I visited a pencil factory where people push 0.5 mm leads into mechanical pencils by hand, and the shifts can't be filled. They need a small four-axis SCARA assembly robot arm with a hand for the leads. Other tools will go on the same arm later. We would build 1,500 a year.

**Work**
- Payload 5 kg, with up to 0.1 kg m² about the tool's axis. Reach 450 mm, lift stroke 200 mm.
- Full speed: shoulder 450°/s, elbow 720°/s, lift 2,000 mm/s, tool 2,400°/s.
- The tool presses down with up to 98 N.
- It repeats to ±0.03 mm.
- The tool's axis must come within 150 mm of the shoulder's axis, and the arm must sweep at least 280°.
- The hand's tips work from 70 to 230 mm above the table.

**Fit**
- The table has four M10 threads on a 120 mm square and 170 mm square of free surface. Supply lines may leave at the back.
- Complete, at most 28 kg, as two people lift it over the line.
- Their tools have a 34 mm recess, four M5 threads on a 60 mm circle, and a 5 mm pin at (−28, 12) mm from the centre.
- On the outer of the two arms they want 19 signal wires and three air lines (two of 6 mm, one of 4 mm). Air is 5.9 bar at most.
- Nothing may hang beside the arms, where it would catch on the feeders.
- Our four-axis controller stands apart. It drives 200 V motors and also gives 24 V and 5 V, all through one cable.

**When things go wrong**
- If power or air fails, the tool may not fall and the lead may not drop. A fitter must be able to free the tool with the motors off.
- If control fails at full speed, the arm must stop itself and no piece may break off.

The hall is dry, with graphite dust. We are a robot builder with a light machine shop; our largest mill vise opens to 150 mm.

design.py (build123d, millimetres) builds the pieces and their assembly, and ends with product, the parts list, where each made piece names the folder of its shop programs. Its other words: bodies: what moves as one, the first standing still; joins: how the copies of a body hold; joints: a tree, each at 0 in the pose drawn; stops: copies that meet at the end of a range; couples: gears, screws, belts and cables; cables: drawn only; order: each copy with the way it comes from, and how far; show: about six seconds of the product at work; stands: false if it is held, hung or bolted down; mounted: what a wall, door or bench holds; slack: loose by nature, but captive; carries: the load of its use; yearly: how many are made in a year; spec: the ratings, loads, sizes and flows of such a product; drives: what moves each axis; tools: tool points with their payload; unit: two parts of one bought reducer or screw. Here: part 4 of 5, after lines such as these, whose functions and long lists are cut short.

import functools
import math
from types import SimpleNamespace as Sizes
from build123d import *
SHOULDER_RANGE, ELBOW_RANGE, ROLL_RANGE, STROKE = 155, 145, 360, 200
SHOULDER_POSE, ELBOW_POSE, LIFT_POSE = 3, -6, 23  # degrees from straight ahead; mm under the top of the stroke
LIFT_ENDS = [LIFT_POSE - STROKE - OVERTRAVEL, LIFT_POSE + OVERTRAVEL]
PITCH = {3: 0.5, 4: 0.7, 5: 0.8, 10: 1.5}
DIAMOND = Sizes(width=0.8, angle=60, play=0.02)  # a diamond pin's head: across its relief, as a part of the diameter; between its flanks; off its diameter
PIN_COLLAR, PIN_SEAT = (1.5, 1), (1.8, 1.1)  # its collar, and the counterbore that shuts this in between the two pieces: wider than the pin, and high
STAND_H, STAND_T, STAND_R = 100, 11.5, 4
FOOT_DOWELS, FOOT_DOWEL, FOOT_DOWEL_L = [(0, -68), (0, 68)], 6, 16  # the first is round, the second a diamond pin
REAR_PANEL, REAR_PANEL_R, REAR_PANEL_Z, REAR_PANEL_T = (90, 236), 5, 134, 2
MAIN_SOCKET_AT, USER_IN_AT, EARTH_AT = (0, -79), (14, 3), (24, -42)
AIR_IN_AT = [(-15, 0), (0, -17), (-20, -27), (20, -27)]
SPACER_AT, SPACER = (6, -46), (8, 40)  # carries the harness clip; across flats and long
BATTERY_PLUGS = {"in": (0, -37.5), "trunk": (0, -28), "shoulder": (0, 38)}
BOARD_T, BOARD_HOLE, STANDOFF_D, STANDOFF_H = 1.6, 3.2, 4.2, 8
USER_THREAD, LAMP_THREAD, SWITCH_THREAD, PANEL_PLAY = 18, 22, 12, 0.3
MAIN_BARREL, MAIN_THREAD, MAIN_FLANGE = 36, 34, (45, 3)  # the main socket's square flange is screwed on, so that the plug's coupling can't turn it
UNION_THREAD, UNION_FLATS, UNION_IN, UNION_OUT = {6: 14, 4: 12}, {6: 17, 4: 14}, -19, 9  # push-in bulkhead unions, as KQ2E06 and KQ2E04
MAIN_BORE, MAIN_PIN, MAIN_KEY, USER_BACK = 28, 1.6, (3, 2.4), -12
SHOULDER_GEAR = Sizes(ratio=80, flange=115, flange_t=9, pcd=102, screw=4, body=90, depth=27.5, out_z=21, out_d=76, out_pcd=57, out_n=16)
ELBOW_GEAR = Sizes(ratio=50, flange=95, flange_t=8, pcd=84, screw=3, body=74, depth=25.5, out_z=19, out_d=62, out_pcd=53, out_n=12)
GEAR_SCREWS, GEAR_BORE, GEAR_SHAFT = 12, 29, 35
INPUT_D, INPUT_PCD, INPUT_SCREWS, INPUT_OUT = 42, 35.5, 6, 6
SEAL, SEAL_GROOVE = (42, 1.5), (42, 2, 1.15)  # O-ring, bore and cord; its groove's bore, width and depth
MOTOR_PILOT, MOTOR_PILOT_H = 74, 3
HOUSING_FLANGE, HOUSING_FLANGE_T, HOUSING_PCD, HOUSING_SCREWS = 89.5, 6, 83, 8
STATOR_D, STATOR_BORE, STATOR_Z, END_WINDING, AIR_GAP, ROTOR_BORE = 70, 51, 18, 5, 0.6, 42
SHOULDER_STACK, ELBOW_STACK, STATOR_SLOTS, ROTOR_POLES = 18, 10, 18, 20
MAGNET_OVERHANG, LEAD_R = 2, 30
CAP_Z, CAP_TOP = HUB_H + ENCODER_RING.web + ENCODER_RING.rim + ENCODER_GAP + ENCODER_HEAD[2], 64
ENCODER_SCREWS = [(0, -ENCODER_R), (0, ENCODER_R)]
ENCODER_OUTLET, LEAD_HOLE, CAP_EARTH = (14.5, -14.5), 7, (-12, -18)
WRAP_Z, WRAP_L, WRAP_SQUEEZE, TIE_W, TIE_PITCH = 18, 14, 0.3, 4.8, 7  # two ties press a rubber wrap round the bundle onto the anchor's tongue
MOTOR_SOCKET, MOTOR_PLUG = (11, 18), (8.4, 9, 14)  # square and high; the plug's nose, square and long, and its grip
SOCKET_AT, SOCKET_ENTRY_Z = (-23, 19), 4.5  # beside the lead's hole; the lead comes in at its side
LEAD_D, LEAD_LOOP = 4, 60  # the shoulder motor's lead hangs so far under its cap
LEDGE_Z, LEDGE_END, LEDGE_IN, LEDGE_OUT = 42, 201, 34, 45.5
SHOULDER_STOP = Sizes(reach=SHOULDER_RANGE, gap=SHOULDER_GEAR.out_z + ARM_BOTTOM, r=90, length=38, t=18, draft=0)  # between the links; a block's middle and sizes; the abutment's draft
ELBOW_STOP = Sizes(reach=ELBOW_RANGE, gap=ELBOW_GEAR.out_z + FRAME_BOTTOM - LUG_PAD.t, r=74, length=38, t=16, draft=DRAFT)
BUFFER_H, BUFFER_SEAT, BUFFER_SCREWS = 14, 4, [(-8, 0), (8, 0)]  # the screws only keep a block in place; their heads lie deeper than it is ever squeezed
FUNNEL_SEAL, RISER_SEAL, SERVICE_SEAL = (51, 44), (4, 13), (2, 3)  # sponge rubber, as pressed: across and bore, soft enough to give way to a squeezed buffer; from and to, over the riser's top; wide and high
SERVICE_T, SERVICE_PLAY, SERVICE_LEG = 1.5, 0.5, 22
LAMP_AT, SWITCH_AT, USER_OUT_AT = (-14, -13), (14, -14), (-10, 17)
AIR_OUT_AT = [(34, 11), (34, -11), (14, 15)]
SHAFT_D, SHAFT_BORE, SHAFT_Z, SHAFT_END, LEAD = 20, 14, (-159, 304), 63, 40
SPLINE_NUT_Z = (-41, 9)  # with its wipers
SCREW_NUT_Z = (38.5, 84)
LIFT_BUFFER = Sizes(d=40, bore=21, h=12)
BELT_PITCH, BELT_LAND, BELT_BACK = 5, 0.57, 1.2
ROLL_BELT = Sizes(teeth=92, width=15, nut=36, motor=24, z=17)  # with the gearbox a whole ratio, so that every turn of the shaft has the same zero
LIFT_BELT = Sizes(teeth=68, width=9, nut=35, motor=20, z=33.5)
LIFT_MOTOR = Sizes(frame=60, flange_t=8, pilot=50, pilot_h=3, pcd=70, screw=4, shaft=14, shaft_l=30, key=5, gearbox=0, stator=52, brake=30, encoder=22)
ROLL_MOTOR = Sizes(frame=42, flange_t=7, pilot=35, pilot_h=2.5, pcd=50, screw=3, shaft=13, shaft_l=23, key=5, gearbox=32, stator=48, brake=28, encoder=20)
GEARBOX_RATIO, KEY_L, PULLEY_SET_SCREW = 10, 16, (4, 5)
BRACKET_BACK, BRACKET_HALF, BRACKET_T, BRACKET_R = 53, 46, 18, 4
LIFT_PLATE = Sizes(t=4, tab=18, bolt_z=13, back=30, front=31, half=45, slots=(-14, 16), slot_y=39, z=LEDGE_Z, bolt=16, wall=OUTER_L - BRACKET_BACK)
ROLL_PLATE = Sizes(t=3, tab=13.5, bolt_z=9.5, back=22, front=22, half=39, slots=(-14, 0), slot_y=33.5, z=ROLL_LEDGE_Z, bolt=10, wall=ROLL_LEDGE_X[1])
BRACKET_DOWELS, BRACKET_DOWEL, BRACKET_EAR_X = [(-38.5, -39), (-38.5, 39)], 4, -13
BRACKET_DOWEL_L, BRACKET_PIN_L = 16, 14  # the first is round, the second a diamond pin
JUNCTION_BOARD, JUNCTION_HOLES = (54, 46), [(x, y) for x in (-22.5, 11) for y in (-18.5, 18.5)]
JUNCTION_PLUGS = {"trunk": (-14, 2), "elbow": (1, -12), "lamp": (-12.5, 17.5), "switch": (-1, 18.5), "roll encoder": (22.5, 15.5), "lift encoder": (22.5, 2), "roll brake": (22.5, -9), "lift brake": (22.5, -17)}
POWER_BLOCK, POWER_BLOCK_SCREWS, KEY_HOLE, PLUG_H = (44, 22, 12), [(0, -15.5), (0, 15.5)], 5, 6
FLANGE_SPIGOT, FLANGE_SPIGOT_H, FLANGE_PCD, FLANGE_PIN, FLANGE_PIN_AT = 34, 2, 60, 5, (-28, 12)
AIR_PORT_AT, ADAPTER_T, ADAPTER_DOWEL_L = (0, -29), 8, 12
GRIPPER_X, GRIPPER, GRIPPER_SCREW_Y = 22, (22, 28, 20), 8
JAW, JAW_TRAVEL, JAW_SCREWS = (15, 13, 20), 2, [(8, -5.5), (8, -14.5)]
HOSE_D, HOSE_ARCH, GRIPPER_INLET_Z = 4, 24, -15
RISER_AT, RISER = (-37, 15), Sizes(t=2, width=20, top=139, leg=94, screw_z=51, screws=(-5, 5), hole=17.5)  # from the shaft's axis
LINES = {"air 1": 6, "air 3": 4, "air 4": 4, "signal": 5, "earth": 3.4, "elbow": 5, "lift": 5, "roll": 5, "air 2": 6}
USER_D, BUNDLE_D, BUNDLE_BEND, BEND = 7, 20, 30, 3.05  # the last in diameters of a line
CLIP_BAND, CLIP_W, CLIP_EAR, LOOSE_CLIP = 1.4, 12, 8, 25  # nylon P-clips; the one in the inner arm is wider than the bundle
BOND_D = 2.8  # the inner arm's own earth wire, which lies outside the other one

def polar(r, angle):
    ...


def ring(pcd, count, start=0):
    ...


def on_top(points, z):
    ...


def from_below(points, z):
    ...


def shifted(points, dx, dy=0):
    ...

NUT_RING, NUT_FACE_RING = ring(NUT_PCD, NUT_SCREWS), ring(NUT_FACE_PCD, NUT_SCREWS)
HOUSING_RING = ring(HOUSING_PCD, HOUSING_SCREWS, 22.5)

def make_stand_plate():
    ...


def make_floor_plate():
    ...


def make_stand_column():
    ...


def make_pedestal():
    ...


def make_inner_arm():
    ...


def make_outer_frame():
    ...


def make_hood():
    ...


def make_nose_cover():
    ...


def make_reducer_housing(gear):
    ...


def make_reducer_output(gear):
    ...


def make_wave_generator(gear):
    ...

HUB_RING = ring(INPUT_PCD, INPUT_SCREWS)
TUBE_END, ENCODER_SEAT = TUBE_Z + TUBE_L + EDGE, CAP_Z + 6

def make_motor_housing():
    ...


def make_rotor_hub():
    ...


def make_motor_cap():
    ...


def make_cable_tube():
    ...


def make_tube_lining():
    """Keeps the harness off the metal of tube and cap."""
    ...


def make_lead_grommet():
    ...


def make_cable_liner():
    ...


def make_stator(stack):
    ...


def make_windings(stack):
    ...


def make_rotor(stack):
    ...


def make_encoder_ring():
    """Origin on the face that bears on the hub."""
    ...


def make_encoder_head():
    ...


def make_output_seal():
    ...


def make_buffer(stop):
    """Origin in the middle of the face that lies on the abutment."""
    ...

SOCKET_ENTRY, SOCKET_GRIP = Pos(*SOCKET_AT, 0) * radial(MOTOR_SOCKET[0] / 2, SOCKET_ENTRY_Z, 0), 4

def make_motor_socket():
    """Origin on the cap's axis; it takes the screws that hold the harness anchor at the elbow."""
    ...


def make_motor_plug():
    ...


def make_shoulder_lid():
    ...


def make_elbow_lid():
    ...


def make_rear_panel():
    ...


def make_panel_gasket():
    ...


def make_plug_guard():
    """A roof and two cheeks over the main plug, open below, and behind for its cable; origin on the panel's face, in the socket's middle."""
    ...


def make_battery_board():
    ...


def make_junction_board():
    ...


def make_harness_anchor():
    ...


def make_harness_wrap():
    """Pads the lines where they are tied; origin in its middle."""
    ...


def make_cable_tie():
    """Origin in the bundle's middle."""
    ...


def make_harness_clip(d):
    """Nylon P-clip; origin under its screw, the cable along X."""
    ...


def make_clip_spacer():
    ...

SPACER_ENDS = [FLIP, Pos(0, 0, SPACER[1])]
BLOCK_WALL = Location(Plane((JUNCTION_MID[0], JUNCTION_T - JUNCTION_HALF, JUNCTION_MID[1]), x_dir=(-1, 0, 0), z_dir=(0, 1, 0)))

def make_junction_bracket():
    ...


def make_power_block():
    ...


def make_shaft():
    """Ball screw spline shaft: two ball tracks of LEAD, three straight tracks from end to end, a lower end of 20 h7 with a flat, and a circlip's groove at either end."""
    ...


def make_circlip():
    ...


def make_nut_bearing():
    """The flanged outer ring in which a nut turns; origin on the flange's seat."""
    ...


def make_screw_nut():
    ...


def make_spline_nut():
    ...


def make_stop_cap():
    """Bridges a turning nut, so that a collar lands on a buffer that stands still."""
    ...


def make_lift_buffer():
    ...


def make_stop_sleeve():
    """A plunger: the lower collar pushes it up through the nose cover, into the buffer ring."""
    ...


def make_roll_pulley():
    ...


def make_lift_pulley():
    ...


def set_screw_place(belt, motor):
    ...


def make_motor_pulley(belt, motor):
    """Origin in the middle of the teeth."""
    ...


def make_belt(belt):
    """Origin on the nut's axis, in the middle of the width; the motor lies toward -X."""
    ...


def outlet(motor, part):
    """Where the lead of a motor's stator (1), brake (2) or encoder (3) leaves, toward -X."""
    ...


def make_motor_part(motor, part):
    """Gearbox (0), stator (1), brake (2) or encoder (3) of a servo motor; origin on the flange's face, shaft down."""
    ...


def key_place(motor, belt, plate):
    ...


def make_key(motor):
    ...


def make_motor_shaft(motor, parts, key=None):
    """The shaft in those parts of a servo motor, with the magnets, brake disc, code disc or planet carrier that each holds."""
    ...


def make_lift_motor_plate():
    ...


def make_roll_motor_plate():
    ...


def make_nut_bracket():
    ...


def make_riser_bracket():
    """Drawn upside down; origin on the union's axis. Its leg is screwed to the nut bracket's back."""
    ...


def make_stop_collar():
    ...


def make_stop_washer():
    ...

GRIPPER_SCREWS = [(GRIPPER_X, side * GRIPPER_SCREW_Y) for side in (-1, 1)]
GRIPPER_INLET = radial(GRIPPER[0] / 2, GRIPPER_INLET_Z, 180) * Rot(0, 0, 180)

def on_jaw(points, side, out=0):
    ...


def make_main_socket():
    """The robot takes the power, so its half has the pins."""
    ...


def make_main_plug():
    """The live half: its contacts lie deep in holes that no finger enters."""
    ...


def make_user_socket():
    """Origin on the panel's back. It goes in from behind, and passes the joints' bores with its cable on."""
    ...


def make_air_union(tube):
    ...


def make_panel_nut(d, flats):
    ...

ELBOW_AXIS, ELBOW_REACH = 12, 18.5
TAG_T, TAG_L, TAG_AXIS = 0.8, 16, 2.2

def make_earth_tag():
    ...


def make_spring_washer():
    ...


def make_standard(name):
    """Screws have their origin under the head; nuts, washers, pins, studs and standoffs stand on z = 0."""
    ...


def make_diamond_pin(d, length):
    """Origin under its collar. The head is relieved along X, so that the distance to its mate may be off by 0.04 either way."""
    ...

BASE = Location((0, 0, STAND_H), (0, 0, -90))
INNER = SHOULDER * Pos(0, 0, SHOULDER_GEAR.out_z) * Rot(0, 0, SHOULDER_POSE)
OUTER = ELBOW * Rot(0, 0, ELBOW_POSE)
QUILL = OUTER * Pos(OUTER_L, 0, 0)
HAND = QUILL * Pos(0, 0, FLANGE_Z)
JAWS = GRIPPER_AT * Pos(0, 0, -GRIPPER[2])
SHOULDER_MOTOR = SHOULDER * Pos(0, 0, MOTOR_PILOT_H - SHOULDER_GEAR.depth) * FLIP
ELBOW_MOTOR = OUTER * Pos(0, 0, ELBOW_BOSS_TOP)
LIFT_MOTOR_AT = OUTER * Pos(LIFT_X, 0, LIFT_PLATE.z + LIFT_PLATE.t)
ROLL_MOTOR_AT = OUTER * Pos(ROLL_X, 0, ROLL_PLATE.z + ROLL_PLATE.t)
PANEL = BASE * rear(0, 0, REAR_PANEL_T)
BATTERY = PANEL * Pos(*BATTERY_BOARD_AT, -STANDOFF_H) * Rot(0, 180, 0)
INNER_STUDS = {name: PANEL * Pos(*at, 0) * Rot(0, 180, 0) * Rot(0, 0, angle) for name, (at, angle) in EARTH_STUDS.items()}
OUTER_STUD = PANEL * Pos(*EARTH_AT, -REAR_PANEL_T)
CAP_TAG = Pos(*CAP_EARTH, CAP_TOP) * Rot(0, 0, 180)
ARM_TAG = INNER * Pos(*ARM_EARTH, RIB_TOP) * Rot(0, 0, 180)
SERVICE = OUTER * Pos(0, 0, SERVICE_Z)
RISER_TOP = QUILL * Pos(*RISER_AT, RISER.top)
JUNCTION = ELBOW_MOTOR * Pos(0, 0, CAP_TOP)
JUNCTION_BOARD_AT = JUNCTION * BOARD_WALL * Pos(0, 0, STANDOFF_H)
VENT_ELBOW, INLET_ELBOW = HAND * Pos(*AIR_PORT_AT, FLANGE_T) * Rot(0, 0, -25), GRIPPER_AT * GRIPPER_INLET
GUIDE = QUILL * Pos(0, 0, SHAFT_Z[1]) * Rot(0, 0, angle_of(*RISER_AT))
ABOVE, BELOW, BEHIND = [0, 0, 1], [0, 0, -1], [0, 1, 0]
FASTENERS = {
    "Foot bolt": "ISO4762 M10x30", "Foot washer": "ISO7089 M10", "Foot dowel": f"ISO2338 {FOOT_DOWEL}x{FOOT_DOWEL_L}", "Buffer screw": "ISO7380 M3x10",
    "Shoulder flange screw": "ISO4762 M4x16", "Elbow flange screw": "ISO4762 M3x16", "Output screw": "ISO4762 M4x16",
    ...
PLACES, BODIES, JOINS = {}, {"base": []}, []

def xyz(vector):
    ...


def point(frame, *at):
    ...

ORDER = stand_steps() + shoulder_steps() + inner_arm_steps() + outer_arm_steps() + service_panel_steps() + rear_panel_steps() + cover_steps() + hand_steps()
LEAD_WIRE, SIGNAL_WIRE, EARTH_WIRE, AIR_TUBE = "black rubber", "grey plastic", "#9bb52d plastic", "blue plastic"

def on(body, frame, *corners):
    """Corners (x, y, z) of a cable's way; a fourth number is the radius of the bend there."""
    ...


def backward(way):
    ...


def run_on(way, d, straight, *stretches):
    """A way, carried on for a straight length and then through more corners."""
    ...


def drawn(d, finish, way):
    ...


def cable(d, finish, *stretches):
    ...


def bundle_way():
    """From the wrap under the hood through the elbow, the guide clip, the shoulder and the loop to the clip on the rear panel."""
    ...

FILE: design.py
def in_bundle(line, r=(BUNDLE_D - max(LINES.values())) / 2):
    """The lines lie side by side in a ring round the user's cable, and keep their places through every bend."""
    way, offset = bundle_way(), Vector()
    if line in LINES:
        along = sum(list(LINES.values())[: list(LINES).index(line)]) + LINES[line] / 2
        offset = Plane(way[0][1], z_dir=-way[0][2], x_dir=OUTER.y_axis.direction.cross(-way[0][2])).from_local_coords(polar(r, 360 * along / sum(LINES.values()))) - way[0][1]
    laid_out = []
    for (_, _, before), (body, at, aim) in zip(way[:1] + way, way):
        if before.get_angle(aim) > 0.01:
            offset = offset.rotate(Axis((0, 0, 0), before.cross(aim)), before.get_angle(aim))
        laid_out.append((body, at + offset, aim))
    return laid_out


def trunk(line, finish, foot, top):
    """A line of the bundle with its two loose ends, in the pedestal and under the hood."""
    d = LINES.get(line, USER_D)
    return drawn(d, finish, run_on(backward(run_on(in_bundle(line), d, *foot)), d, *top))


def in_base(*corners):
    return on("base", BASE, *corners)


def in_hood(*corners):
    return on("outer arm", OUTER, *corners)


def into(body, frame, at, z, *run):
    """The end of a way, at a height in a frame; with a run it comes straight along the frame's Z."""
    return on(body, frame, *[(*at, z + step) for step in (*run, 0)])


def into_tag(body, tag, run):
    return on(body, tag, (TAG_L + run, 0, TAG_AXIS), (TAG_L, 0, TAG_AXIS))


def into_stud(stud, run):
    return into_tag("base", stud * Pos(0, 0, REAR_PANEL_T), run)


def into_plug(board, at, *run):
    return into("base" if board is BATTERY else "outer arm", board, at, BOARD_T + PLUG_H, *run)


def into_socket(angle, run):
    return into("base", PANEL * Pos(*MAIN_SOCKET_AT, 0), polar(MAIN_BORE / 2 - 4, angle), -16, -run)


def into_union(body, panel, at, run):
    return into(body, panel, at, UNION_IN, -run)


def into_block(k):
    return into("outer arm", JUNCTION * BLOCK_WALL, (POWER_BLOCK[0] * (3 - 2 * k) / 8, POWER_BLOCK[1] / 3), POWER_BLOCK[2])


def into_motor(at, motor, part, run):
    x, y, z = outlet(motor, part)
    return on("outer arm", at, (x - run, y, z), (x, y, z))


def from_board_edge(name, run):
    x, y = JUNCTION_PLUGS[name]
    return on("outer arm", JUNCTION_BOARD_AT, (JUNCTION_BOARD[0] / 2, y, BOARD_T + 2.4), (JUNCTION_BOARD[0] / 2 + run, y, BOARD_T + 2.4))


def from_block(x, y, run):
    return on("outer arm", JUNCTION * BLOCK_WALL, (x, y, POWER_BLOCK[2] / 2), (x + math.copysign(run, x), y, POWER_BLOCK[2] / 2))


def trunks():
    """The fourth tube goes on past the motors to the riser; the three others and the user's cable end on the service panel."""
    arm = "outer arm"
    return [
        trunk("user", SIGNAL_WIRE, (8, in_base((-45, 4, 121)), into("base", PANEL, USER_IN_AT, USER_BACK - REAR_PANEL_T, -12)), (8, into(arm, SERVICE, USER_OUT_AT, USER_BACK - SERVICE_T, -10))),
        trunk("air 1", AIR_TUBE, (6, in_base((-45, 17, 116)), into_union("base", PANEL, AIR_IN_AT[0], 10)), (11, into_union(arm, SERVICE, AIR_OUT_AT[0], 11))),
        trunk("air 2", AIR_TUBE, (11, in_base((-52, 3, 114)), into_union("base", PANEL, AIR_IN_AT[1], 4)), (11, into_union(arm, SERVICE, AIR_OUT_AT[1], 11))),
        trunk("air 3", AIR_TUBE, (5, in_base((-40, 24, 111)), into_union("base", PANEL, AIR_IN_AT[2], 4)), (4, into_union(arm, SERVICE, AIR_OUT_AT[2], 4))),
        trunk("air 4", AIR_TUBE, (26, in_base((-43, -12, 114)), into_union("base", PANEL, AIR_IN_AT[3], 4)), (4, in_hood((5, 14, 130), (40, 18, 130), (76, 39, 136), (167, 34, 106)), into_union(arm, RISER_TOP, (0, 0), 12))),
        trunk("signal", SIGNAL_WIRE, (4, in_base((-25, 14, 113)), into_plug(BATTERY, BATTERY_PLUGS["trunk"], 9)), (16, into_plug(JUNCTION_BOARD_AT, JUNCTION_PLUGS["trunk"]))),
        trunk("elbow", LEAD_WIRE, (20, in_base((-17, -31, 104), (-43, -17, 68)), into_socket(-30, 7)), (19, into_block(0))),
        trunk("lift", LEAD_WIRE, (25, in_base((-25, -32, 103), (-44, -18, 75)), into_socket(30, 6)), (9, in_hood((6, -16, 132)), into_block(1))),
        trunk("roll", LEAD_WIRE, (6, in_base((-49, -3, 120), (-61, -23, 94)), into_socket(90, 21)), (9, in_hood((15, -15, 133)), into_block(2))),
    ]


def base_leads():
    """Those to the shoulder's motor hang in loops, so that the rear panel can come out. The stator's own lead has a loop outside the cap, so that the cap can come off."""
    loop, turn = CAP_TOP + LEAD_LOOP, SOCKET_AT[0] + MOTOR_SOCKET[0] + 2 * LEAD_D
    return [
        cable(LINES["signal"], SIGNAL_WIRE, into_socket(150, 10)[::-1], in_base((-42, 25, 97), (-39, 29, 110)), into_plug(BATTERY, BATTERY_PLUGS["in"], 11)),
        cable(LINES["elbow"], LEAD_WIRE, into_socket(-90, 4)[::-1], in_base((31, -13, 45), (13, -8, 92)), into("base", SHOULDER_MOTOR, SOCKET_AT, CAP_TOP + MOTOR_SOCKET[1] + MOTOR_PLUG[2], 12)),
        cable(LEAD_D, LEAD_WIRE, on("base", SHOULDER_MOTOR, (-LEAD_R, 0, STATOR_Z + SHOULDER_STACK + END_WINDING), (-LEAD_R, 0, loop), (turn, SOCKET_AT[1], loop), (turn, SOCKET_AT[1], CAP_TOP + SOCKET_ENTRY_Z)),
              on("base", SHOULDER_MOTOR * Pos(0, 0, CAP_TOP) * SOCKET_ENTRY, (0, 0, -SOCKET_GRIP))),
        cable(3, SIGNAL_WIRE, into_plug(BATTERY, BATTERY_PLUGS["shoulder"], 7)[::-1], in_base((-26, 37, 117), (-12, 37, 112)), into("base", SHOULDER_MOTOR, ENCODER_OUTLET, ENCODER_SEAT, 10)),
    ]


def hood_leads():
    arm, end = "outer arm", POWER_BLOCK[0] / 2
    switch_plug = on(arm, JUNCTION_BOARD_AT, *[(JUNCTION_PLUGS["switch"][0], JUNCTION_BOARD[1] / 2 + run, BOARD_T + 2.4) for run in (5, 0)])
    return [
        cable(3, LEAD_WIRE, from_block(end, 0, 23), in_hood((-34, -22, 155)), into(arm, ELBOW_MOTOR, (-LEAD_R, 0), STATOR_Z + ELBOW_STACK + END_WINDING, 100)),
        cable(3, LEAD_WIRE, from_block(-end, -6, 6), into_motor(ROLL_MOTOR_AT, ROLL_MOTOR, 1, 6)),
        cable(3, LEAD_WIRE, from_block(-end, 6, 6), in_hood((71, -31, 112)), into_motor(LIFT_MOTOR_AT, LIFT_MOTOR, 1, 10)),
        cable(3, SIGNAL_WIRE, into(arm, ELBOW_MOTOR, ENCODER_OUTLET, ENCODER_SEAT, 8)[::-1], in_hood((19, 10, 112)), into_plug(JUNCTION_BOARD_AT, JUNCTION_PLUGS["elbow"])),
        cable(3, SIGNAL_WIRE, from_board_edge("roll encoder", 6), into_motor(ROLL_MOTOR_AT, ROLL_MOTOR, 3, 6)),
        cable(3, SIGNAL_WIRE, from_board_edge("lift encoder", 6), in_hood((72, 28, 127)), into_motor(LIFT_MOTOR_AT, LIFT_MOTOR, 3, 10)),
        cable(2.5, LEAD_WIRE, from_board_edge("roll brake", 6), into_motor(ROLL_MOTOR_AT, ROLL_MOTOR, 2, 6)),
        cable(2.5, LEAD_WIRE, from_board_edge("lift brake", 6), into_motor(LIFT_MOTOR_AT, LIFT_MOTOR, 2, 10)),
        cable(2, LEAD_WIRE, into(arm, SERVICE, LAMP_AT, -28, -6)[::-1], in_hood((-11, -7, 135)), into_plug(JUNCTION_BOARD_AT, JUNCTION_PLUGS["lamp"], 4)),
        cable(2, LEAD_WIRE, into(arm, SERVICE, SWITCH_AT, -18, -8)[::-1], in_hood((11, -4, 146), (4, 16, 156)), switch_plug),
    ]


def earth_wires():
    """Each wire has a tag of its own at either end, but for the supply's, which ends in the main socket. The elbow motor's runs unbroken through both joints; the inner arm's passes the shoulder only."""
    d = LINES["earth"]
    to_elbow = run_on(in_bundle("earth", (USER_D + d) / 2), d, 18, in_base((-22, -25, 119), (-66, -28, 52)), into_stud(INNER_STUDS["elbow"], 11))
    to_arm = run_on(in_bundle("earth", (USER_D + BOND_D) / 2 + d)[3:], BOND_D, 7, in_base((-13, 30, 107), (-50, 31, 90)), into_stud(INNER_STUDS["arm"], 11))
    return [
        cable(d, EARTH_WIRE, into_stud(INNER_STUDS["supply"], 11)[::-1], in_base((-56, -35, 64), (-55, -20, 54)), into_socket(-60, 10)),
        cable(d, EARTH_WIRE, into_stud(INNER_STUDS["shoulder"], 15)[::-1], in_base((-21, 33, 32), (-36, 23, 153)), into_tag("base", SHOULDER_MOTOR * CAP_TAG, 15)),
        drawn(BOND_D, EARTH_WIRE, run_on(backward(to_arm), BOND_D, 4, on("inner arm", INNER, (45, -4, 41)), into_tag("inner arm", ARM_TAG, 8))),
        drawn(d, EARTH_WIRE, run_on(backward(to_elbow), d, 15, in_hood((-33, -6, 117)), into_tag("outer arm", ELBOW_MOTOR * CAP_TAG, 15))),
    ]


def gripper_hose():
    """It stands in an upright arch, which rolls up and down by half the stroke, clear of collar and funnel; it twists in the shaft's bore."""
    span, crown = math.hypot(*RISER_AT), HOSE_ARCH + LIFT_ENDS[1] / 2
    return cable(HOSE_D, "clear", on("outer arm", RISER_TOP, (0, 0, UNION_OUT)), on("hose guide", GUIDE, (span, 0, crown, span / 2 - 0.5), (0, 0, crown, span / 2 - 0.5)),
                 on("quill", HAND, (0, 0, 60, 60)), on("quill", INLET_ELBOW, (ELBOW_REACH + 20, 0, ELBOW_AXIS, 60), (ELBOW_REACH, 0, ELBOW_AXIS)))


def outer_lines():
    """The earth wire, the gripper's air and the controller's cable come up from the table."""
    return [
        cable(LINES["earth"], EARTH_WIRE, into_stud(OUTER_STUD, 14)[::-1], on("base", PANEL, (52, -75, 70, 30), (50, 1.7 - STAND_H - REAR_PANEL_Z, 90, 30), (34, 1.7 - STAND_H - REAR_PANEL_Z, 20))),
        cable(HOSE_D, "clear", into("base", PANEL, AIR_IN_AT[3], UNION_OUT, 90)[::-1], on("base", PANEL, (70, HOSE_D / 2 - STAND_H - REAR_PANEL_Z, 110, 30), (70, HOSE_D / 2 - STAND_H - REAR_PANEL_Z, 40))),
        cable(14, LEAD_WIRE, on("base", PANEL * Pos(*MAIN_SOCKET_AT, 0), (0, 0, 60), (0, 0, 125, 50)), on("base", PANEL, (25, 7 - STAND_H - REAR_PANEL_Z, 145, 50), (12, 7 - STAND_H - REAR_PANEL_Z, 55))),
    ]


# ---- Pieces ----
BLUE, WHITE, BLACK = "#2c3556 paint", "#e4dfd0 paint", "black paint"
COVER = "#e4dfd0 plastic"


def made(material, finish, **more):
    return {"material": material, "finish": finish, **more}


def bought(name, material, finish, grams, *threads, **more):
    return {"bought": name, "material": material, "finish": finish, "grams": grams, **({"threads": [t for some in threads for t in some]} if threads else {}), **more}


def threads(d, places, depth, pitch=None, male=False):
    return [{"male": male, "d": d, "pitch": pitch or PITCH[d], "from": xyz(at.position), "to": xyz(point(at, 0, 0, -depth))} for at in places]


def joint_drive_pieces(joint, gear, reducer_name, motor_name, grams):
    motor_face = threads(3, from_below(HOUSING_RING, MOTOR_PILOT_H - gear.depth), 8) if gear.body > HOUSING_PCD else None
    return {
        f"{joint} reducer housing": bought(reducer_name, "alloy steel", "bright steel", grams[0], *filter(None, [motor_face])),
        f"{joint} reducer output": bought(reducer_name, "bearing steel", "bright steel", grams[1], threads(4, on_top(ring(gear.out_pcd, gear.out_n), gear.out_z), 9)),
        f"{joint} wave generator": bought(reducer_name, "alloy steel", "bright steel", grams[2], threads(3, from_below(HUB_RING, -gear.depth - INPUT_OUT), INPUT_OUT - 0.4)),
        f"{joint} stator": bought(motor_name, "laminated silicon steel", "steel", grams[3]),
        f"{joint} windings": bought(motor_name, "copper, potted", "copper", grams[4]),
        f"{joint} rotor": bought(motor_name, "steel ring with neodymium magnets", "nickel", grams[5]),
    }


def panel_pieces(piece, name, material, finish, grams, d, depth, pitch, top=0):
    return {
        piece: bought(name, material, finish, grams, threads(d, [Pos(0, 0, top)], depth, pitch, True)),
        f"{piece} nut": bought(f"panel nut M{d} x {pitch}", "brass", "nickel", round(d * d / 150, 1), threads(d, [Location()], 3, pitch)),
    }


def buffer_piece(stop, grams):
    return bought(f"urethane buffer block {stop.length} x {BUFFER_H} x {stop.t}, 60 Shore D, counterbored for two M3 screws", "urethane rubber", "black rubber", grams)


def diamond_pin_piece(d, length, grams):
    return bought(f"shouldered diamond locating pin {d} x {length}, press-fit shank, collar {d + PIN_COLLAR[0]:g} x {PIN_COLLAR[1]}, head {d - DIAMOND.play:g} x {length / 2:g}", "hardened steel", "steel", grams)


def belt_piece(belt, pull, grams):
    return bought(f"timing belt round-tooth 5 mm, {belt.width} wide, endless, {belt.teeth * BELT_PITCH} long, {belt.teeth} teeth, high-power HTD grade, working pull {pull} N", "rubber", "black rubber", grams, flexible=True)


SCREW_SPLINE = f"rotary ball screw spline {SHAFT_D} x {LEAD}, hollow shaft {SHAFT_Z[1] - SHAFT_Z[0]} long, both nuts in angular contact bearings, 3500 rpm"
LIFT_SERVO = "AC servo motor 200 W 200 V 0.64 N m 6000 rpm, 60 flange, with 24 V spring brake and 17-bit absolute encoder"
ROLL_SERVO = f"AC servo motor 100 W 200 V 0.32 N m 6000 rpm with preloaded planetary gearbox {GEARBOX_RATIO} to 1, backlash 0.5 minutes, 24 V spring brake and 17-bit absolute encoder"
RING_ENCODER = "absolute ring encoder 17 bit, 5 V, RS-485, battery-backed turn count, bore 29"
AIR_GRIPPER = "parallel gripper with a single-acting air cylinder, 10 bore, 4 stroke, closed by a spring, jaws coupled by rack and pinion"
PILOT_LAMP = "pilot lamp 22 mm, red LED 24 V 0.5 W"

MADE = {
    "Floor plate": made("mild steel S235", BLACK), "Stand plate": made("mild steel S235", BLACK), "Stand column": made("mild steel S235", BLACK),
    "Pedestal": made("aluminium A356", BLUE), "Inner arm": made("aluminium A356", WHITE), "Outer frame": made("aluminium A356", WHITE),
    "Hood": made("ABS", COVER), "Nose cover": made("ABS", COVER),
    "Shoulder lid": made("aluminium 5052-H32", WHITE), "Elbow lid": made("aluminium 5052-H32", WHITE),
    "Plug guard": made("steel DC01", "zinc steel"),
    "Rear panel": made("steel DC01", "zinc steel"), "Service panel": made("steel DC01", "zinc steel"), "Panel gasket": made("rubber NBR", "black rubber"),
    "Battery board": made("FR4", "green"), "Junction board": made("FR4", "green"),
    "Motor housing": made("aluminium 6061-T6", "aluminium"), "Motor cap": made("aluminium 6061-T6", "aluminium"), "Rotor hub": made("steel C45", "blackened steel"),
    "Cable tube": made("stainless steel 304", "stainless steel"), "Cable liner": made("acetal (POM)", "white plastic"),
    "Harness anchor": made("steel DC01", "zinc steel"), "Junction bracket": made("steel DC01", "zinc steel"), "Riser bracket": made("steel DC01", "zinc steel"),
    "Lift motor plate": made("steel DC01", "zinc steel"), "Roll motor plate": made("steel DC01", "zinc steel"),
    "Lift pulley": made("aluminium 6061-T6", "aluminium"), "Roll pulley": made("aluminium 6061-T6", "aluminium"), "Nut bracket": made("aluminium 6061-T6", "aluminium"),
    "Stop cap": made("aluminium 6061-T6", "aluminium"), "Stop sleeve": made("aluminium 6061-T6", WHITE), "Stop collar": made("steel C45", "nickel"), "Stop washer": made("rubber NBR", "black rubber"),
    "Hose guide": made("acetal (POM)", "white plastic"), "Tool flange": made("steel C45", "nickel"), "Hand adapter": made("aluminium 6061-T6", "aluminium"), "Finger": made("stainless steel 304", "stainless steel"),
}

BOUGHT = {
    **joint_drive_pieces("Shoulder", SHOULDER_GEAR, f"strain wave reducer, hollow unit 25 with motor flange, 80 to 1, 63 N m, bore {GEAR_BORE}", f"frameless servo motor 70 x 18, bore {ROTOR_BORE}, 200 V, 1.25 N m, 6000 rpm", (1440, 420, 140, 161, 110, 90)),
    **joint_drive_pieces("Elbow", ELBOW_GEAR, f"strain wave reducer, large-bore hollow unit 20 with motor pilot, 50 to 1, 25 N m, bore {GEAR_BORE}", f"frameless servo motor 70 x 10, bore {ROTOR_BORE}, 200 V, 0.75 N m, 6000 rpm", (910, 250, 130, 89, 103, 57)),
    "Encoder ring": bought(RING_ENCODER, "steel with a magnetic track", "steel", 43),
    "Encoder head": bought(RING_ENCODER, "potted board in a plastic case", "black plastic", 18, threads(3, on_top(ENCODER_SCREWS, 0), 5)),
    "Output seal": {"bought": "ORING {}x{}".format(*SEAL)},
    "Shoulder buffer": buffer_piece(SHOULDER_STOP, 10),
    "Buffer": buffer_piece(ELBOW_STOP, 9),
    "Lift buffer": bought(f"urethane buffer ring {LIFT_BUFFER.d} x {LIFT_BUFFER.bore} x {LIFT_BUFFER.h}, 90 Shore A", "urethane rubber", "black rubber", 13),
    "Circlip": bought("shaft circlip DIN 471 20 x 1.2, groove 19 x 1.3", "spring steel", "blackened steel", 1.3),
    "Foot diamond pin": diamond_pin_piece(FOOT_DOWEL, FOOT_DOWEL_L, 3.1),
    "Bracket diamond pin": diamond_pin_piece(BRACKET_DOWEL, BRACKET_PIN_L, 1.2),
    "Adapter dowel": diamond_pin_piece(FLANGE_PIN, ADAPTER_DOWEL_L, 1.6),
    "Tube lining": bought("nylon sleeving 27 x 0.4, 114 long", "nylon", "white plastic", 4.3),
    "Lead grommet": bought("rubber cable sleeve, bore 4, for a 7 hole", "rubber NBR", "black rubber", 0.5),
    "Harness wrap": bought(f"self-fusing silicone tape, {WRAP_L} wide, wound 3 thick", "silicone", "black rubber", 4),
    "Cable tie": bought("cable tie 4.8 x 200, nylon", "nylon", "white plastic", 0.6),
    "Funnel seal": bought("closed-cell sponge rubber ring {} x {} x 10, pressed to 8".format(*FUNNEL_SEAL), "sponge rubber", "black rubber", 0.8),
    "Riser seal": bought("closed-cell sponge rubber ring 21 x 9 x 9", "sponge rubber", "black rubber", 0.4),
    "Service panel seal": bought("self-adhesive sponge rubber strip 2.5 x 3, closed-cell, 260 long", "sponge rubber", "black rubber", 0.3),
    "Harness clip": bought(f"nylon P-clip {BUNDLE_D}, for an M5 screw", "nylon", "black plastic", 2),
    "Guide clip": bought(f"nylon P-clip {LOOSE_CLIP}, for an M5 screw", "nylon", "black plastic", 2.3),
    "Clip spacer": bought(f"hexagon standoff M5 x {SPACER[1]}, tapped at both ends", "brass", "nickel", 15, threads(5, SPACER_ENDS, 10)),
    "Motor socket": bought("flanged motor connector with side entry, 4 male crimp contacts, 250 V 10 A, keyed", "PBT", "white plastic", 3),
    "Motor plug": bought("latching motor plug, 4 touch-proof female contacts, 250 V 10 A, keyed", "PBT", "white plastic", 4),
    "Power block": bought("connector block for three servo motors, 250 V 7 A, four keyed plugs", "PBT", "white plastic", 18, threads(3, from_below(POWER_BLOCK_SCREWS, 0), 5)),
    "Shaft": bought(SCREW_SPLINE, "hardened bearing steel", "bright steel", 545),
    "Screw nut": bought(SCREW_SPLINE, "hardened bearing steel", "bright steel", 380, threads(3, from_below(NUT_FACE_RING, SCREW_NUT_Z[0]), 8)),
    "Spline nut": bought(SCREW_SPLINE, "hardened bearing steel", "bright steel", 425, threads(3, on_top(NUT_FACE_RING, SPLINE_NUT_Z[1]), 8)),
    "Nut bearing": bought(SCREW_SPLINE, "hardened bearing steel", "bright steel", 220),
    "Lift motor": bought(LIFT_SERVO, "aluminium, steel and copper", "black paint", 600),
    "Lift brake": bought(LIFT_SERVO, "steel and copper", "steel", 400),
    "Lift encoder": bought(LIFT_SERVO, "plastic cap over a board", "black plastic", 90),
    "Lift motor rotor": bought(LIFT_SERVO, "steel with magnets", "bright steel", 310),
    "Roll gearbox": bought(ROLL_SERVO, "steel", "steel", 260),
    "Roll gearbox shaft": bought(ROLL_SERVO, "steel", "bright steel", 70),
    "Roll motor": bought(ROLL_SERVO, "aluminium, steel and copper", "black paint", 300),
    "Roll brake": bought(ROLL_SERVO, "steel and copper", "steel", 200),
    "Roll encoder": bought(ROLL_SERVO, "plastic cap over a board", "black plastic", 50),
    "Roll motor rotor": bought(ROLL_SERVO, "steel with magnets", "bright steel", 130),
    **{f"{axis} key": bought(f"parallel key 5 x 5 x {KEY_L}, DIN 6885 A", "steel", "steel", 2.9) for axis in ("Lift", "Roll")},
    "Lift motor pulley": bought(f"timing pulley HTD 5M, {LIFT_BELT.motor} teeth, for a 9 belt, flanged, bore {LIFT_MOTOR.shaft} with keyway", "aluminium", "aluminium", 24, threads(PULLEY_SET_SCREW[0], [set_screw_place(LIFT_BELT, LIFT_MOTOR)], PULLEY_SET_SCREW[1])),
    "Roll motor pulley": bought(f"timing pulley HTD 5M, {ROLL_BELT.motor} teeth, for a 15 belt, flanged, bore {ROLL_MOTOR.shaft} with keyway", "steel", "steel", 120, threads(PULLEY_SET_SCREW[0], [set_screw_place(ROLL_BELT, ROLL_MOTOR)], PULLEY_SET_SCREW[1])),
    "Lift belt": belt_piece(LIFT_BELT, 280, 11),
    "Roll belt": belt_piece(ROLL_BELT, 500, 25),
    "Main socket": bought("circular panel connector with a square flange, for motor and encoder cable, 37 male contacts, 250 V 10 A, keyed, earth first", "aluminium", "nickel", 64, threads(MAIN_THREAD, [Pos(0, 0, 16)], 11, 1.5, True)),
    **panel_pieces("User socket", "circular socket for rear mounting, 19 contacts, 60 V 1 A, keyed", "brass", "nickel", 22, USER_THREAD, 7, 1, top=7),
    **panel_pieces("Lamp", PILOT_LAMP, "plastic", "black plastic", 20, LAMP_THREAD, 28, 1),
    **panel_pieces("Release switch", "panel push button 12 mm, momentary, 24 V 2 A", "brass", "nickel", 8, SWITCH_THREAD, 18, 0.75),
    **panel_pieces("Air union 6 mm", "push-in bulkhead union, 6 mm tube, 10 bar", "brass", "nickel", 26, UNION_THREAD[6], 16, 1),
    **panel_pieces("Air union 4 mm", "push-in bulkhead union, 4 mm tube, 10 bar", "brass", "nickel", 20, UNION_THREAD[4], 16, 1),
    "Lamp lens": bought(PILOT_LAMP, "polycarbonate", "#d42a20 plastic", 5),
    "Main plug": bought("circular plug of the motor and encoder cable, 37 touch-proof female contacts, 250 V 10 A, keyed", "aluminium", "black paint", 90, threads(MAIN_THREAD, [Pos(0, 0, 16)], 11, 1.5)),
    "Earth tag": bought("ring terminal M4, 2.5 mm2", "tinned copper", "tin", 1.2),
    "Earth washer": bought("spring lock washer M4, DIN 127 B", "spring steel", "zinc steel", 0.2),
    "Gripper": bought(AIR_GRIPPER, "aluminium", "grey steel", 38, threads(3, on_top(shifted(GRIPPER_SCREWS, -GRIPPER_X), 0), 8), threads(5, [GRIPPER_INLET], 5)),
    "Left jaw": bought(AIR_GRIPPER, "stainless steel", "steel", 28, threads(3, on_jaw(JAW_SCREWS, 1), 7)),
    "Right jaw": bought(AIR_GRIPPER, "stainless steel", "steel", 28, threads(3, on_jaw(JAW_SCREWS, -1), 7)),
    "Air elbow": bought("push-in elbow M5, 4 mm tube, swivelling, 10 bar", "brass and PBT", "nickel", 5, threads(5, [Location()], 4, male=True)),
    "Port seal": {"bought": "ORING 5x1"},
    **{piece: {"bought": size} for piece, size in FASTENERS.items()},
    **{piece: {"bought": FASTENERS[piece], "finish": "zinc steel"} for piece in ("Gauge port plug", "Lid screw", "Cover screw", "Rear panel screw", "Guard screw", "Main socket screw", "Spacer screw", "Bonding screw", "Finger screw")},
}


def hinge(name, on_body, moves, frame, reach=None, pose=0):
    return {"name": name, "type": "hinge", "on": on_body, "moves": moves, "at": xyz(frame.position), "axis": ABOVE, **({"range": [-reach - pose, reach - pose]} if reach else {})}


def jaw_slide(name, side):
    return {"name": name, "type": "slide", "on": "quill", "moves": name, "at": xyz(JAWS.position), "axis": xyz(side * JAWS.y_axis.direction), "range": [0, JAW_TRAVEL]}


TOOL_POINT = xyz(HAND.position)

product = {
    "name": "SCARA assembly robot, 450 mm reach, 5 kg",
    "yearly": 1500,
    "pieces": {**{name: {"folder": name.lower().replace(" ", "_"), **piece} for name, piece in MADE.items()}, **BOUGHT},
    "bodies": BODIES,
    "joins": JOINS,
    "joints": [
        hinge("shoulder", "base", "inner arm", INNER, SHOULDER_RANGE, SHOULDER_POSE),
        hinge("elbow", "inner arm", "outer arm", OUTER, ELBOW_RANGE, ELBOW_POSE),
        hinge("roll", "outer arm", "spline nut", QUILL, ROLL_RANGE),
        {"name": "lift", "type": "slide", "on": "spline nut", "moves": "quill", "at": xyz(QUILL.position), "axis": ABOVE, "range": LIFT_ENDS},  # the controller keeps to the 200 mm between
        hinge("shoulder rotor", "base", "shoulder rotor", SHOULDER_MOTOR),
        hinge("elbow rotor", "outer arm", "elbow rotor", ELBOW_MOTOR),
        hinge("screw nut", "outer arm", "screw nut", QUILL * Pos(0, 0, LEDGE_Z + BRACKET_T)),
        hinge("lift rotor", "outer arm", "lift rotor", LIFT_MOTOR_AT),
        hinge("roll pinion", "outer arm", "roll pinion", ROLL_MOTOR_AT),
        hinge("roll rotor", "outer arm", "roll rotor", ROLL_MOTOR_AT * Pos(0, 0, ROLL_MOTOR.gearbox)),
        {**hinge("hose guide", "quill", "hose guide", GUIDE), "slack": True},  # the hose keeps it from turning with the shaft
        jaw_slide("left jaw", 1),
        jaw_slide("right jaw", -1),
    ],

    # Shoulder and elbow meet their buffers only past their ranges, and the controller brakes each axis before its range ends.
    # At full speed with 5 kg the shoulder brings 110 J (36 of them in its rotor), which squeeze a block by 9 of its 18 mm at 24 kN;
    # the elbow brings 71 J (32 in its rotor): 7 of 16 mm at 20 kN. Lugs and abutments then bear 105 and 40 MPa at their roots, and yield at 190.
    # The reducers stop their rotors within their momentary peaks (255 and 98 N m) up to 105 and 85 degrees a second, which covers teaching and homing.
    # A harder hit may make one jump a tooth (2.25 or 3.6 degrees). So after any hit the controller locks automatic running
    # until that axis's zero has been checked at its buffer; a reducer that has jumped is renewed, with the block.
    # Either way, the lift's 25 J go into a urethane ring that stands still, at 8 kN; the circlip behind each collar bears 11 kN.
    # After a flat battery shoulder, elbow and lift are pushed to their buffers, and the clamp slits are turned forward, within 12 degrees.
    # That gives each motor's turn, and its absolute encoder gives the rest from the zero that the controller keeps. The roll's ratio is whole,
    # so this holds in each of its three turns. Which one it is in, the lift's encoder tells: at the buffer it reads a quarter turn less, the same, or a quarter more.
    # The controller keeps the tool out of a zone 150 mm wide behind the pedestal, where the main plug's guard and the cable lie.
    "stops": [
        {"joint": "lift", "at": LIFT_ENDS[1], "between": ["Stop collar-1", "Stop washer-1"]},
        {"joint": "lift", "at": LIFT_ENDS[0], "between": ["Stop collar-2", "Lift buffer-2"]},
        {"joint": "left jaw", "at": 0, "between": ["Finger-1", "Finger-2"]},
        {"joint": "left jaw", "at": JAW_TRAVEL, "between": ["Left jaw-1", "Gripper-1"]},
    ],
    "couples": [
        {"follows": "shoulder rotor", "drive": "shoulder", "ratio": -SHOULDER_GEAR.ratio, "between": ["Shoulder wave generator-1", "Shoulder reducer output-1"], "unit": True},
        {"follows": "elbow rotor", "drive": "elbow", "ratio": ELBOW_GEAR.ratio, "between": ["Elbow wave generator-1", "Elbow reducer housing-1"], "unit": True},
        {"follows": "screw nut", "drive": "lift", "ratio": -360 / LEAD, "between": ["Screw nut-1", "Shaft-1"], "unit": True},
        {"follows": "lift rotor", "drive": "screw nut", "between": ["Lift motor pulley-1", "Lift pulley-1"], "belt": "Lift belt-1"},  # 20 and 35 teeth
        {"follows": "roll pinion", "drive": "roll", "between": ["Roll motor pulley-1", "Roll pulley-1"], "belt": "Roll belt-1"},  # 24 and 36 teeth
        {"follows": "roll rotor", "drive": "roll pinion", "ratio": GEARBOX_RATIO, "between": ["Roll motor rotor-1", "Roll gearbox shaft-1"], "unit": True},
        {"follows": "right jaw", "drive": "left jaw", "ratio": 1, "between": ["Right jaw-1", "Left jaw-1"], "unit": True},
    ],
    "drives": [
        {"joint": "shoulder", "by": ["Shoulder stator-1", "Shoulder rotor-1"], "rated": 63, "peak": 137, "speed": 450},
        {"joint": "elbow", "by": ["Elbow stator-1", "Elbow rotor-1"], "rated": 25, "peak": 56, "speed": 720},
        # At full speed the screw nut turns at 3000 rpm, or 3400 with the roll, and its motor at 5950
        {"joint": "lift", "by": ["Lift motor-1", "Lift motor rotor-1"], "rated": 150, "peak": 450, "speed": 2000, "brake": True, "with": "roll"},
        # 15 to 1 in all; at the peak the belt pulls 454 N on 11 teeth, and the key bears 61 MPa
        {"joint": "roll", "by": ["Roll motor-1", "Roll motor rotor-1"], "rated": 4.3, "peak": 13, "speed": 2400, "brake": True},
        {"joint": "left jaw", "by": ["Gripper-1", "Left jaw-1"], "rated": 7, "peak": 11, "speed": 40},
    ],
    "tools": [{"on": "Tool flange-1", "at": TOOL_POINT, "payload_kg": 5}],
    # The controller (200 to 230 V, 2 kVA) holds the four servo drivers, the supplies and the stop circuit, and stands in a cabinet of its own.
    # Its one cable ends in the main plug. Its stop button first has the drivers brake all axes (stop category 1), then opens the contactor
    # of the 280 V link and takes the 24 V off both brakes. Without power, relays short the motors' windings, which brakes them too.
    # When the supply fails, the drivers bring lift and roll to rest on the link's stored charge, and hold them until the brakes have closed.
    # A monitor apart from the motion control cuts the power once the roll leaves its range.
    # In a power cut a 24 V battery of 1.2 Ah in the cabinet feeds the release switch.
    # Rails, each fused in the controller: 280 V link, 12 A peak; 24 V, 1 A (brakes, lamp); 5 V, 0.6 A (encoders).
    # The turn counters take 0.1 mA at 3.6 V from two lithium cells, behind a diode each and 470 ohms.
    # Shoulder motor, 2.8 A and 8 A peak: driver 1, a cable from the main socket to the plug on the motor's cap, the stator's lead.
    # Elbow and lift motors, 1.7 A and 5 A peak, roll motor, 0.9 A and 2.7 A peak: drivers 2 to 4, a cable each to the power block, a lead each.
    # Each motor cable has three cores and an earth core of 0.5 mm2.
    # Shoulder encoder: RS-485 input, battery board, its own lead. The other three: the same pair, signal trunk, junction board, a lead each.
    # Lift and roll brakes, 0.3 A each: the brake output (a relay contact) or the release switch, signal trunk, junction board, a lead each.
    # A suppressor across their coils clamps at 40 V, so that they close in about 20 ms.
    # Lamp, 20 mA: the motor-on output, signal trunk, junction board.
    # Earth: the main socket and an outer wire each have a stud on the rear panel. From three more studs a wire each goes to the shoulder motor
    # (with the pedestal) and to the elbow motor (with the outer frame and the service panel), both 2.5 mm2, and to the inner arm, 1.5 mm2.
    # The motor cables' earth cores are a second path. The bundle fills 40 % of the joints' bores, and is clamped only at its ends.
    # Bends pass on little twist, so each joint's straight is taken to bear all of it: 145 degrees in 115 mm at the elbow, 155 in 130 at the shoulder,
    # or 1250 degrees a metre. No jacketed cable stands that. So each electric line of the bundle is a slack, greased braided sleeve of loose robot-grade cores:
    # 0.05 mm strands in ETFE, 600 V, 1.3 across at most, twisted in pairs for signals; an earth wire is several of them. The tubes are of soft polyurethane.
    # A core then only lays itself into a helix of 200 mm radius of bend or more, and its skin is sheared by 1.4 %, half as much as that of
    # a 10 mm torsion cable at its rated 360 degrees a metre. The helix takes up 2.5 mm at each joint, which the loop in the pedestal gives through the loose guide clip.
    # The loop also lets the rear panel come out 120 mm, with the cells plugged in.
    # The user's 19 wires and three tubes run from panel to panel. The gripper's spring holds the lead. A 3/2 valve at the controller
    # opens it with 3.5 bar (5.9 at most) through the fourth tube and the hose down the shaft; the flange's elbow is its breather.
    "cables": [*trunks(), *base_leads(), *hood_leads(), *earth_wires(), gripper_hose(), *outer_lines()],
    "order": ORDER,
    "show": [
        {"move": {"lift": LIFT_POSE, "left jaw": JAW_TRAVEL}, "seconds": 0.4},
        {"move": {"shoulder": 55, "elbow": 75, "roll": -130, "hose guide": 130}, "seconds": 1},
        {"move": {"lift": -150}, "seconds": 0.7},
        {"move": {"left jaw": 0}, "seconds": 0.3},
        {"move": {"lift": 0}, "seconds": 0.6},
        {"move": {"shoulder": -50, "elbow": 85, "roll": 145, "hose guide": -145}, "seconds": 1.1},
        {"move": {"lift": -110}, "seconds": 0.7},
        {"move": {"left jaw": JAW_TRAVEL}, "seconds": 0.3},
        {"move": {"shoulder": 0, "elbow": 0, "roll": 0, "hose guide": 0, "lift": 0, "left jaw": 0}, "seconds": 1},
    ],
    "stands": False,
    "mounted": ["Floor plate-1"],
    "spec": {
        "grams": 20000 + 4500 + 600 + 350,
        "flows": [{"of": "air", "bar": 5.9, "in": xyz(point(INLET_ELBOW, ELBOW_REACH - 2, 0, ELBOW_AXIS)), "out": xyz(point(INLET_ELBOW, 0, 0, -3)), "bore": 2}],
        "loads": [{"on": "Tool flange-1", "newtons": 98, "way": ABOVE, "at": TOOL_POINT}],
    },
    "carries": [{"on": ["Tool flange-1"], "newtons": 49}],
}

if __name__ == "__main__":
    assembly = Compound(children=[
        PLACES["Floor plate"][0] * make_floor_plate(),  # Floor plate-1
        PLACES["Stand plate"][0] * make_stand_plate(),  # Stand plate-1
        PLACES["Stand column"][0] * make_stand_column(),  # Stand column-1
        PLACES["Foot dowel"][0] * make_standard(FASTENERS["Foot dowel"]),  # Foot dowel-1
        PLACES["Foot diamond pin"][0] * make_diamond_pin(FOOT_DOWEL, FOOT_DOWEL_L),  # Foot diamond pin-1
        PLACES["Pedestal"][0] * make_pedestal(),  # Pedestal-1
        *[at * make_standard(FASTENERS["Foot washer"]) for at in PLACES["Foot washer"]],  # Foot washer
        *[at * make_standard(FASTENERS["Foot bolt"]) for at in PLACES["Foot bolt"]],  # Foot bolt
        PLACES["Shoulder reducer housing"][0] * make_reducer_housing(SHOULDER_GEAR),  # Shoulder reducer housing-1
        PLACES["Shoulder reducer output"][0] * make_reducer_output(SHOULDER_GEAR),  # Shoulder reducer output-1
        PLACES["Shoulder wave generator"][0] * make_wave_generator(SHOULDER_GEAR),  # Shoulder wave generator-1
        *[at * make_rotor_hub() for at in PLACES["Rotor hub"]],  # Rotor hub
        *[at * make_standard(FASTENERS["Hub screw"]) for at in PLACES["Hub screw"]],  # Hub screw
        PLACES["Shoulder rotor"][0] * make_rotor(SHOULDER_STACK),  # Shoulder rotor-1
        *[at * make_encoder_ring() for at in PLACES["Encoder ring"]],  # Encoder ring
        *[at * make_motor_housing() for at in PLACES["Motor housing"]],  # Motor housing
        PLACES["Shoulder stator"][0] * make_stator(SHOULDER_STACK),  # Shoulder stator-1
        PLACES["Shoulder windings"][0] * make_windings(SHOULDER_STACK),  # Shoulder windings-1
        *[at * make_standard(FASTENERS["Housing screw"]) for at in PLACES["Housing screw"]],  # Housing screw
        *[at * make_motor_cap() for at in PLACES["Motor cap"]],  # Motor cap
        *[at * make_cable_tube() for at in PLACES["Cable tube"]],  # Cable tube
        *[at * make_tube_lining() for at in PLACES["Tube lining"]],  # Tube lining
        *[at * make_lead_grommet() for at in PLACES["Lead grommet"]],  # Lead grommet
        *[at * make_encoder_head() for at in PLACES["Encoder head"]],  # Encoder head
        *[at * make_standard(FASTENERS["Encoder screw"]) for at in PLACES["Encoder screw"]],  # Encoder screw
        PLACES["Motor socket"][0] * make_motor_socket(),  # Motor socket-1
        PLACES["Motor plug"][0] * make_motor_plug(),  # Motor plug-1
        PLACES["Harness anchor"][0] * make_harness_anchor(),  # Harness anchor-1
        *[at * make_standard(FASTENERS["Anchor screw"]) for at in PLACES["Anchor screw"]],  # Anchor screw
        *[at * make_earth_tag() for at in PLACES["Earth tag"]],  # Earth tag
        *[at * make_spring_washer() for at in PLACES["Earth washer"]],  # Earth washer
        *[at * make_standard(FASTENERS["Bonding screw"]) for at in PLACES["Bonding screw"]],  # Bonding screw
        *[at * make_standard(FASTENERS["Cap screw"]) for at in PLACES["Cap screw"]],  # Cap screw
        PLACES["Harness wrap"][0] * make_harness_wrap(),  # Harness wrap-1
        *[at * make_cable_tie() for at in PLACES["Cable tie"]],  # Cable tie
        *[at * make_standard(FASTENERS["Shoulder flange screw"]) for at in PLACES["Shoulder flange screw"]],  # Shoulder flange screw
        *[at * make_buffer(SHOULDER_STOP) for at in PLACES["Shoulder buffer"]],  # Shoulder buffer
        *[at * make_buffer(ELBOW_STOP) for at in PLACES["Buffer"]],  # Buffer
        *[at * make_standard(FASTENERS["Buffer screw"]) for at in PLACES["Buffer screw"]],  # Buffer screw
        PLACES["Inner arm"][0] * make_inner_arm(),  # Inner arm-1
        *[at * make_cable_liner() for at in PLACES["Cable liner"]],  # Cable liner
        *[at * make_output_seal() for at in PLACES["Output seal"]],  # Output seal
        *[at * make_standard(FASTENERS["Output screw"]) for at in PLACES["Output screw"]],  # Output screw
        PLACES["Guide clip"][0] * make_harness_clip(LOOSE_CLIP),  # Guide clip-1
        PLACES["Harness clip"][0] * make_harness_clip(BUNDLE_D),  # Harness clip-1
        *[at * make_standard(FASTENERS["Clip screw"]) for at in PLACES["Clip screw"]],  # Clip screw
        PLACES["Clip spacer"][0] * make_clip_spacer(),  # Clip spacer-1
        PLACES["Spacer screw"][0] * make_standard(FASTENERS["Spacer screw"]),  # Spacer screw-1
        PLACES["Outer frame"][0] * make_outer_frame(),  # Outer frame-1
        PLACES["Elbow reducer housing"][0] * make_reducer_housing(ELBOW_GEAR),  # Elbow reducer housing-1
        PLACES["Elbow reducer output"][0] * make_reducer_output(ELBOW_GEAR),  # Elbow reducer output-1
        PLACES["Elbow wave generator"][0] * make_wave_generator(ELBOW_GEAR),  # Elbow wave generator-1
        *[at * make_standard(FASTENERS["Elbow flange screw"]) for at in PLACES["Elbow flange screw"]],  # Elbow flange screw
        PLACES["Elbow rotor"][0] * make_rotor(ELBOW_STACK),  # Elbow rotor-1
        PLACES["Elbow stator"][0] * make_stator(ELBOW_STACK),  # Elbow stator-1
        PLACES["Elbow windings"][0] * make_windings(ELBOW_STACK),  # Elbow windings-1
        PLACES["Junction bracket"][0] * make_junction_bracket(),  # Junction bracket-1
        *[at * make_standard(FASTENERS["Board standoff"]) for at in PLACES["Board standoff"]],  # Board standoff
        PLACES["Junction board"][0] * make_junction_board(),  # Junction board-1
        *[at * make_standard(FASTENERS["Board screw"]) for at in PLACES["Board screw"]],  # Board screw
        PLACES["Power block"][0] * make_power_block(),  # Power block-1
        *[at * make_standard(FASTENERS["Block screw"]) for at in PLACES["Block screw"]],  # Block screw
        *[at * make_standard(FASTENERS["Junction screw"]) for at in PLACES["Junction screw"]],  # Junction screw
        *[at * make_nut_bearing() for at in PLACES["Nut bearing"]],  # Nut bearing
        PLACES["Spline nut"][0] * make_spline_nut(),  # Spline nut-1
        PLACES["Roll pulley"][0] * make_roll_pulley(),  # Roll pulley-1
        *[at * make_standard(FASTENERS["Pulley screw"]) for at in PLACES["Pulley screw"]],  # Pulley screw
        PLACES["Roll motor plate"][0] * make_roll_motor_plate(),  # Roll motor plate-1
        *[at * make_standard(FASTENERS["Roll tension bolt"]) for at in PLACES["Roll tension bolt"]],  # Roll tension bolt
        PLACES["Roll gearbox"][0] * make_motor_part(ROLL_MOTOR, 0),  # Roll gearbox-1
        PLACES["Roll motor"][0] * make_motor_part(ROLL_MOTOR, 1),  # Roll motor-1
        PLACES["Roll brake"][0] * make_motor_part(ROLL_MOTOR, 2),  # Roll brake-1
        PLACES["Roll encoder"][0] * make_motor_part(ROLL_MOTOR, 3),  # Roll encoder-1
        PLACES["Roll motor rotor"][0] * make_motor_shaft(ROLL_MOTOR, (1, 2, 3)),  # Roll motor rotor-1
        PLACES["Roll gearbox shaft"][0] * make_motor_shaft(ROLL_MOTOR, (0,), key_place(ROLL_MOTOR, ROLL_BELT, ROLL_PLATE)),  # Roll gearbox shaft-1
        *[at * make_standard(FASTENERS["Roll motor screw"]) for at in PLACES["Roll motor screw"]],  # Roll motor screw
        PLACES["Roll key"][0] * make_key(ROLL_MOTOR),  # Roll key-1
        PLACES["Roll motor pulley"][0] * make_motor_pulley(ROLL_BELT, ROLL_MOTOR),  # Roll motor pulley-1
        *[at * make_standard(FASTENERS["Pulley set screw"]) for at in PLACES["Pulley set screw"]],  # Pulley set screw
        PLACES["Roll belt"][0] * make_belt(ROLL_BELT),  # Roll belt-1
        *[at * make_standard(FASTENERS["Plate washer"]) for at in PLACES["Plate washer"]],  # Plate washer
        *[at * make_standard(FASTENERS["Plate screw"]) for at in PLACES["Plate screw"]],  # Plate screw
        PLACES["Lift motor plate"][0] * make_lift_motor_plate(),  # Lift motor plate-1
        *[at * make_standard(FASTENERS["Lift tension bolt"]) for at in PLACES["Lift tension bolt"]],  # Lift tension bolt
        PLACES["Lift motor"][0] * make_motor_part(LIFT_MOTOR, 1),  # Lift motor-1
        PLACES["Lift brake"][0] * make_motor_part(LIFT_MOTOR, 2),  # Lift brake-1
        PLACES["Lift encoder"][0] * make_motor_part(LIFT_MOTOR, 3),  # Lift encoder-1
        PLACES["Lift motor rotor"][0] * make_motor_shaft(LIFT_MOTOR, (1, 2, 3), key_place(LIFT_MOTOR, LIFT_BELT, LIFT_PLATE)),  # Lift motor rotor-1
        *[at * make_standard(FASTENERS["Lift motor screw"]) for at in PLACES["Lift motor screw"]],  # Lift motor screw
        PLACES["Lift key"][0] * make_key(LIFT_MOTOR),  # Lift key-1
        PLACES["Lift motor pulley"][0] * make_motor_pulley(LIFT_BELT, LIFT_MOTOR),  # Lift motor pulley-1
        PLACES["Lift belt"][0] * make_belt(LIFT_BELT),  # Lift belt-1
        PLACES["Bracket dowel"][0] * make_standard(FASTENERS["Bracket dowel"]),  # Bracket dowel-1
        PLACES["Bracket diamond pin"][0] * make_diamond_pin(BRACKET_DOWEL, BRACKET_PIN_L),  # Bracket diamond pin-1
        PLACES["Nut bracket"][0] * make_nut_bracket(),  # Nut bracket-1
        *[at * make_standard(FASTENERS["Bracket screw"]) for at in PLACES["Bracket screw"]],  # Bracket screw
        PLACES["Screw nut"][0] * make_screw_nut(),  # Screw nut-1
        PLACES["Lift pulley"][0] * make_lift_pulley(),  # Lift pulley-1
        *[at * make_stop_cap() for at in PLACES["Stop cap"]],  # Stop cap
        *[at * make_standard(FASTENERS["Stop cap screw"]) for at in PLACES["Stop cap screw"]],  # Stop cap screw
        *[at * make_lift_buffer() for at in PLACES["Lift buffer"]],  # Lift buffer
        PLACES["Riser bracket"][0] * make_riser_bracket(),  # Riser bracket-1
        *[at * make_standard(FASTENERS["Riser screw"]) for at in PLACES["Riser screw"]],  # Riser screw
        *[at * make_standard(FASTENERS["Gauge port plug"]) for at in PLACES["Gauge port plug"]],  # Gauge port plug
        PLACES["Shaft"][0] * make_shaft(),  # Shaft-1
        PLACES["Stop sleeve"][0] * make_stop_sleeve(),  # Stop sleeve-1
        PLACES["Nose cover"][0] * make_nose_cover(),  # Nose cover-1
        *[at * make_standard(FASTENERS["Cover screw"]) for at in PLACES["Cover screw"]],  # Cover screw
        PLACES["Stop washer"][0] * make_stop_washer(),  # Stop washer-1
        *[at * make_stop_collar() for at in PLACES["Stop collar"]],  # Stop collar
        *[at * make_standard(FASTENERS["Clamp screw"]) for at in PLACES["Clamp screw"]],  # Clamp screw
        *[at * make_circlip() for at in PLACES["Circlip"]],  # Circlip
        PLACES["Elbow lid"][0] * make_elbow_lid(),  # Elbow lid-1
        *[at * make_standard(FASTENERS["Lid screw"]) for at in PLACES["Lid screw"]],  # Lid screw
        PLACES["Shoulder lid"][0] * make_shoulder_lid(),  # Shoulder lid-1
        PLACES["Panel gasket"][0] * make_panel_gasket(),  # Panel gasket-1
        PLACES["Rear panel"][0] * make_rear_panel(),  # Rear panel-1
        PLACES["Battery board"][0] * make_battery_board(),  # Battery board-1
        PLACES["Main socket"][0] * make_main_socket(),  # Main socket-1
        *[at * make_standard(FASTENERS["Main socket nut"]) for at in PLACES["Main socket nut"]],  # Main socket nut
        *[at * make_standard(FASTENERS["Main socket screw"]) for at in PLACES["Main socket screw"]],  # Main socket screw
        *[at * make_user_socket() for at in PLACES["User socket"]],  # User socket
        *[at * make_panel_nut(USER_THREAD, 21) for at in PLACES["User socket nut"]],  # User socket nut
        *[at * make_air_union(6) for at in PLACES["Air union 6 mm"]],  # Air union 6 mm
        *[at * make_panel_nut(UNION_THREAD[6], UNION_FLATS[6]) for at in PLACES["Air union 6 mm nut"]],  # Air union 6 mm nut
        *[at * make_air_union(4) for at in PLACES["Air union 4 mm"]],  # Air union 4 mm
        *[at * make_panel_nut(UNION_THREAD[4], UNION_FLATS[4]) for at in PLACES["Air union 4 mm nut"]],  # Air union 4 mm nut
        *[at * make_standard(FASTENERS["Earth stud"]) for at in PLACES["Earth stud"]],  # Earth stud
        *[at * make_standard(FASTENERS["Earth nut"]) for at in PLACES["Earth nut"]],  # Earth nut
        *[at * make_standard(FASTENERS["Rear panel screw"]) for at in PLACES["Rear panel screw"]],  # Rear panel screw
        PLACES["Main plug"][0] * make_main_plug(),  # Main plug-1
        PLACES["Plug guard"][0] * make_plug_guard(),  # Plug guard-1
        *[at * make_standard(FASTENERS["Guard screw"]) for at in PLACES["Guard screw"]],  # Guard screw
        PLACES["Hood"][0] * make_hood(),  # Hood-1
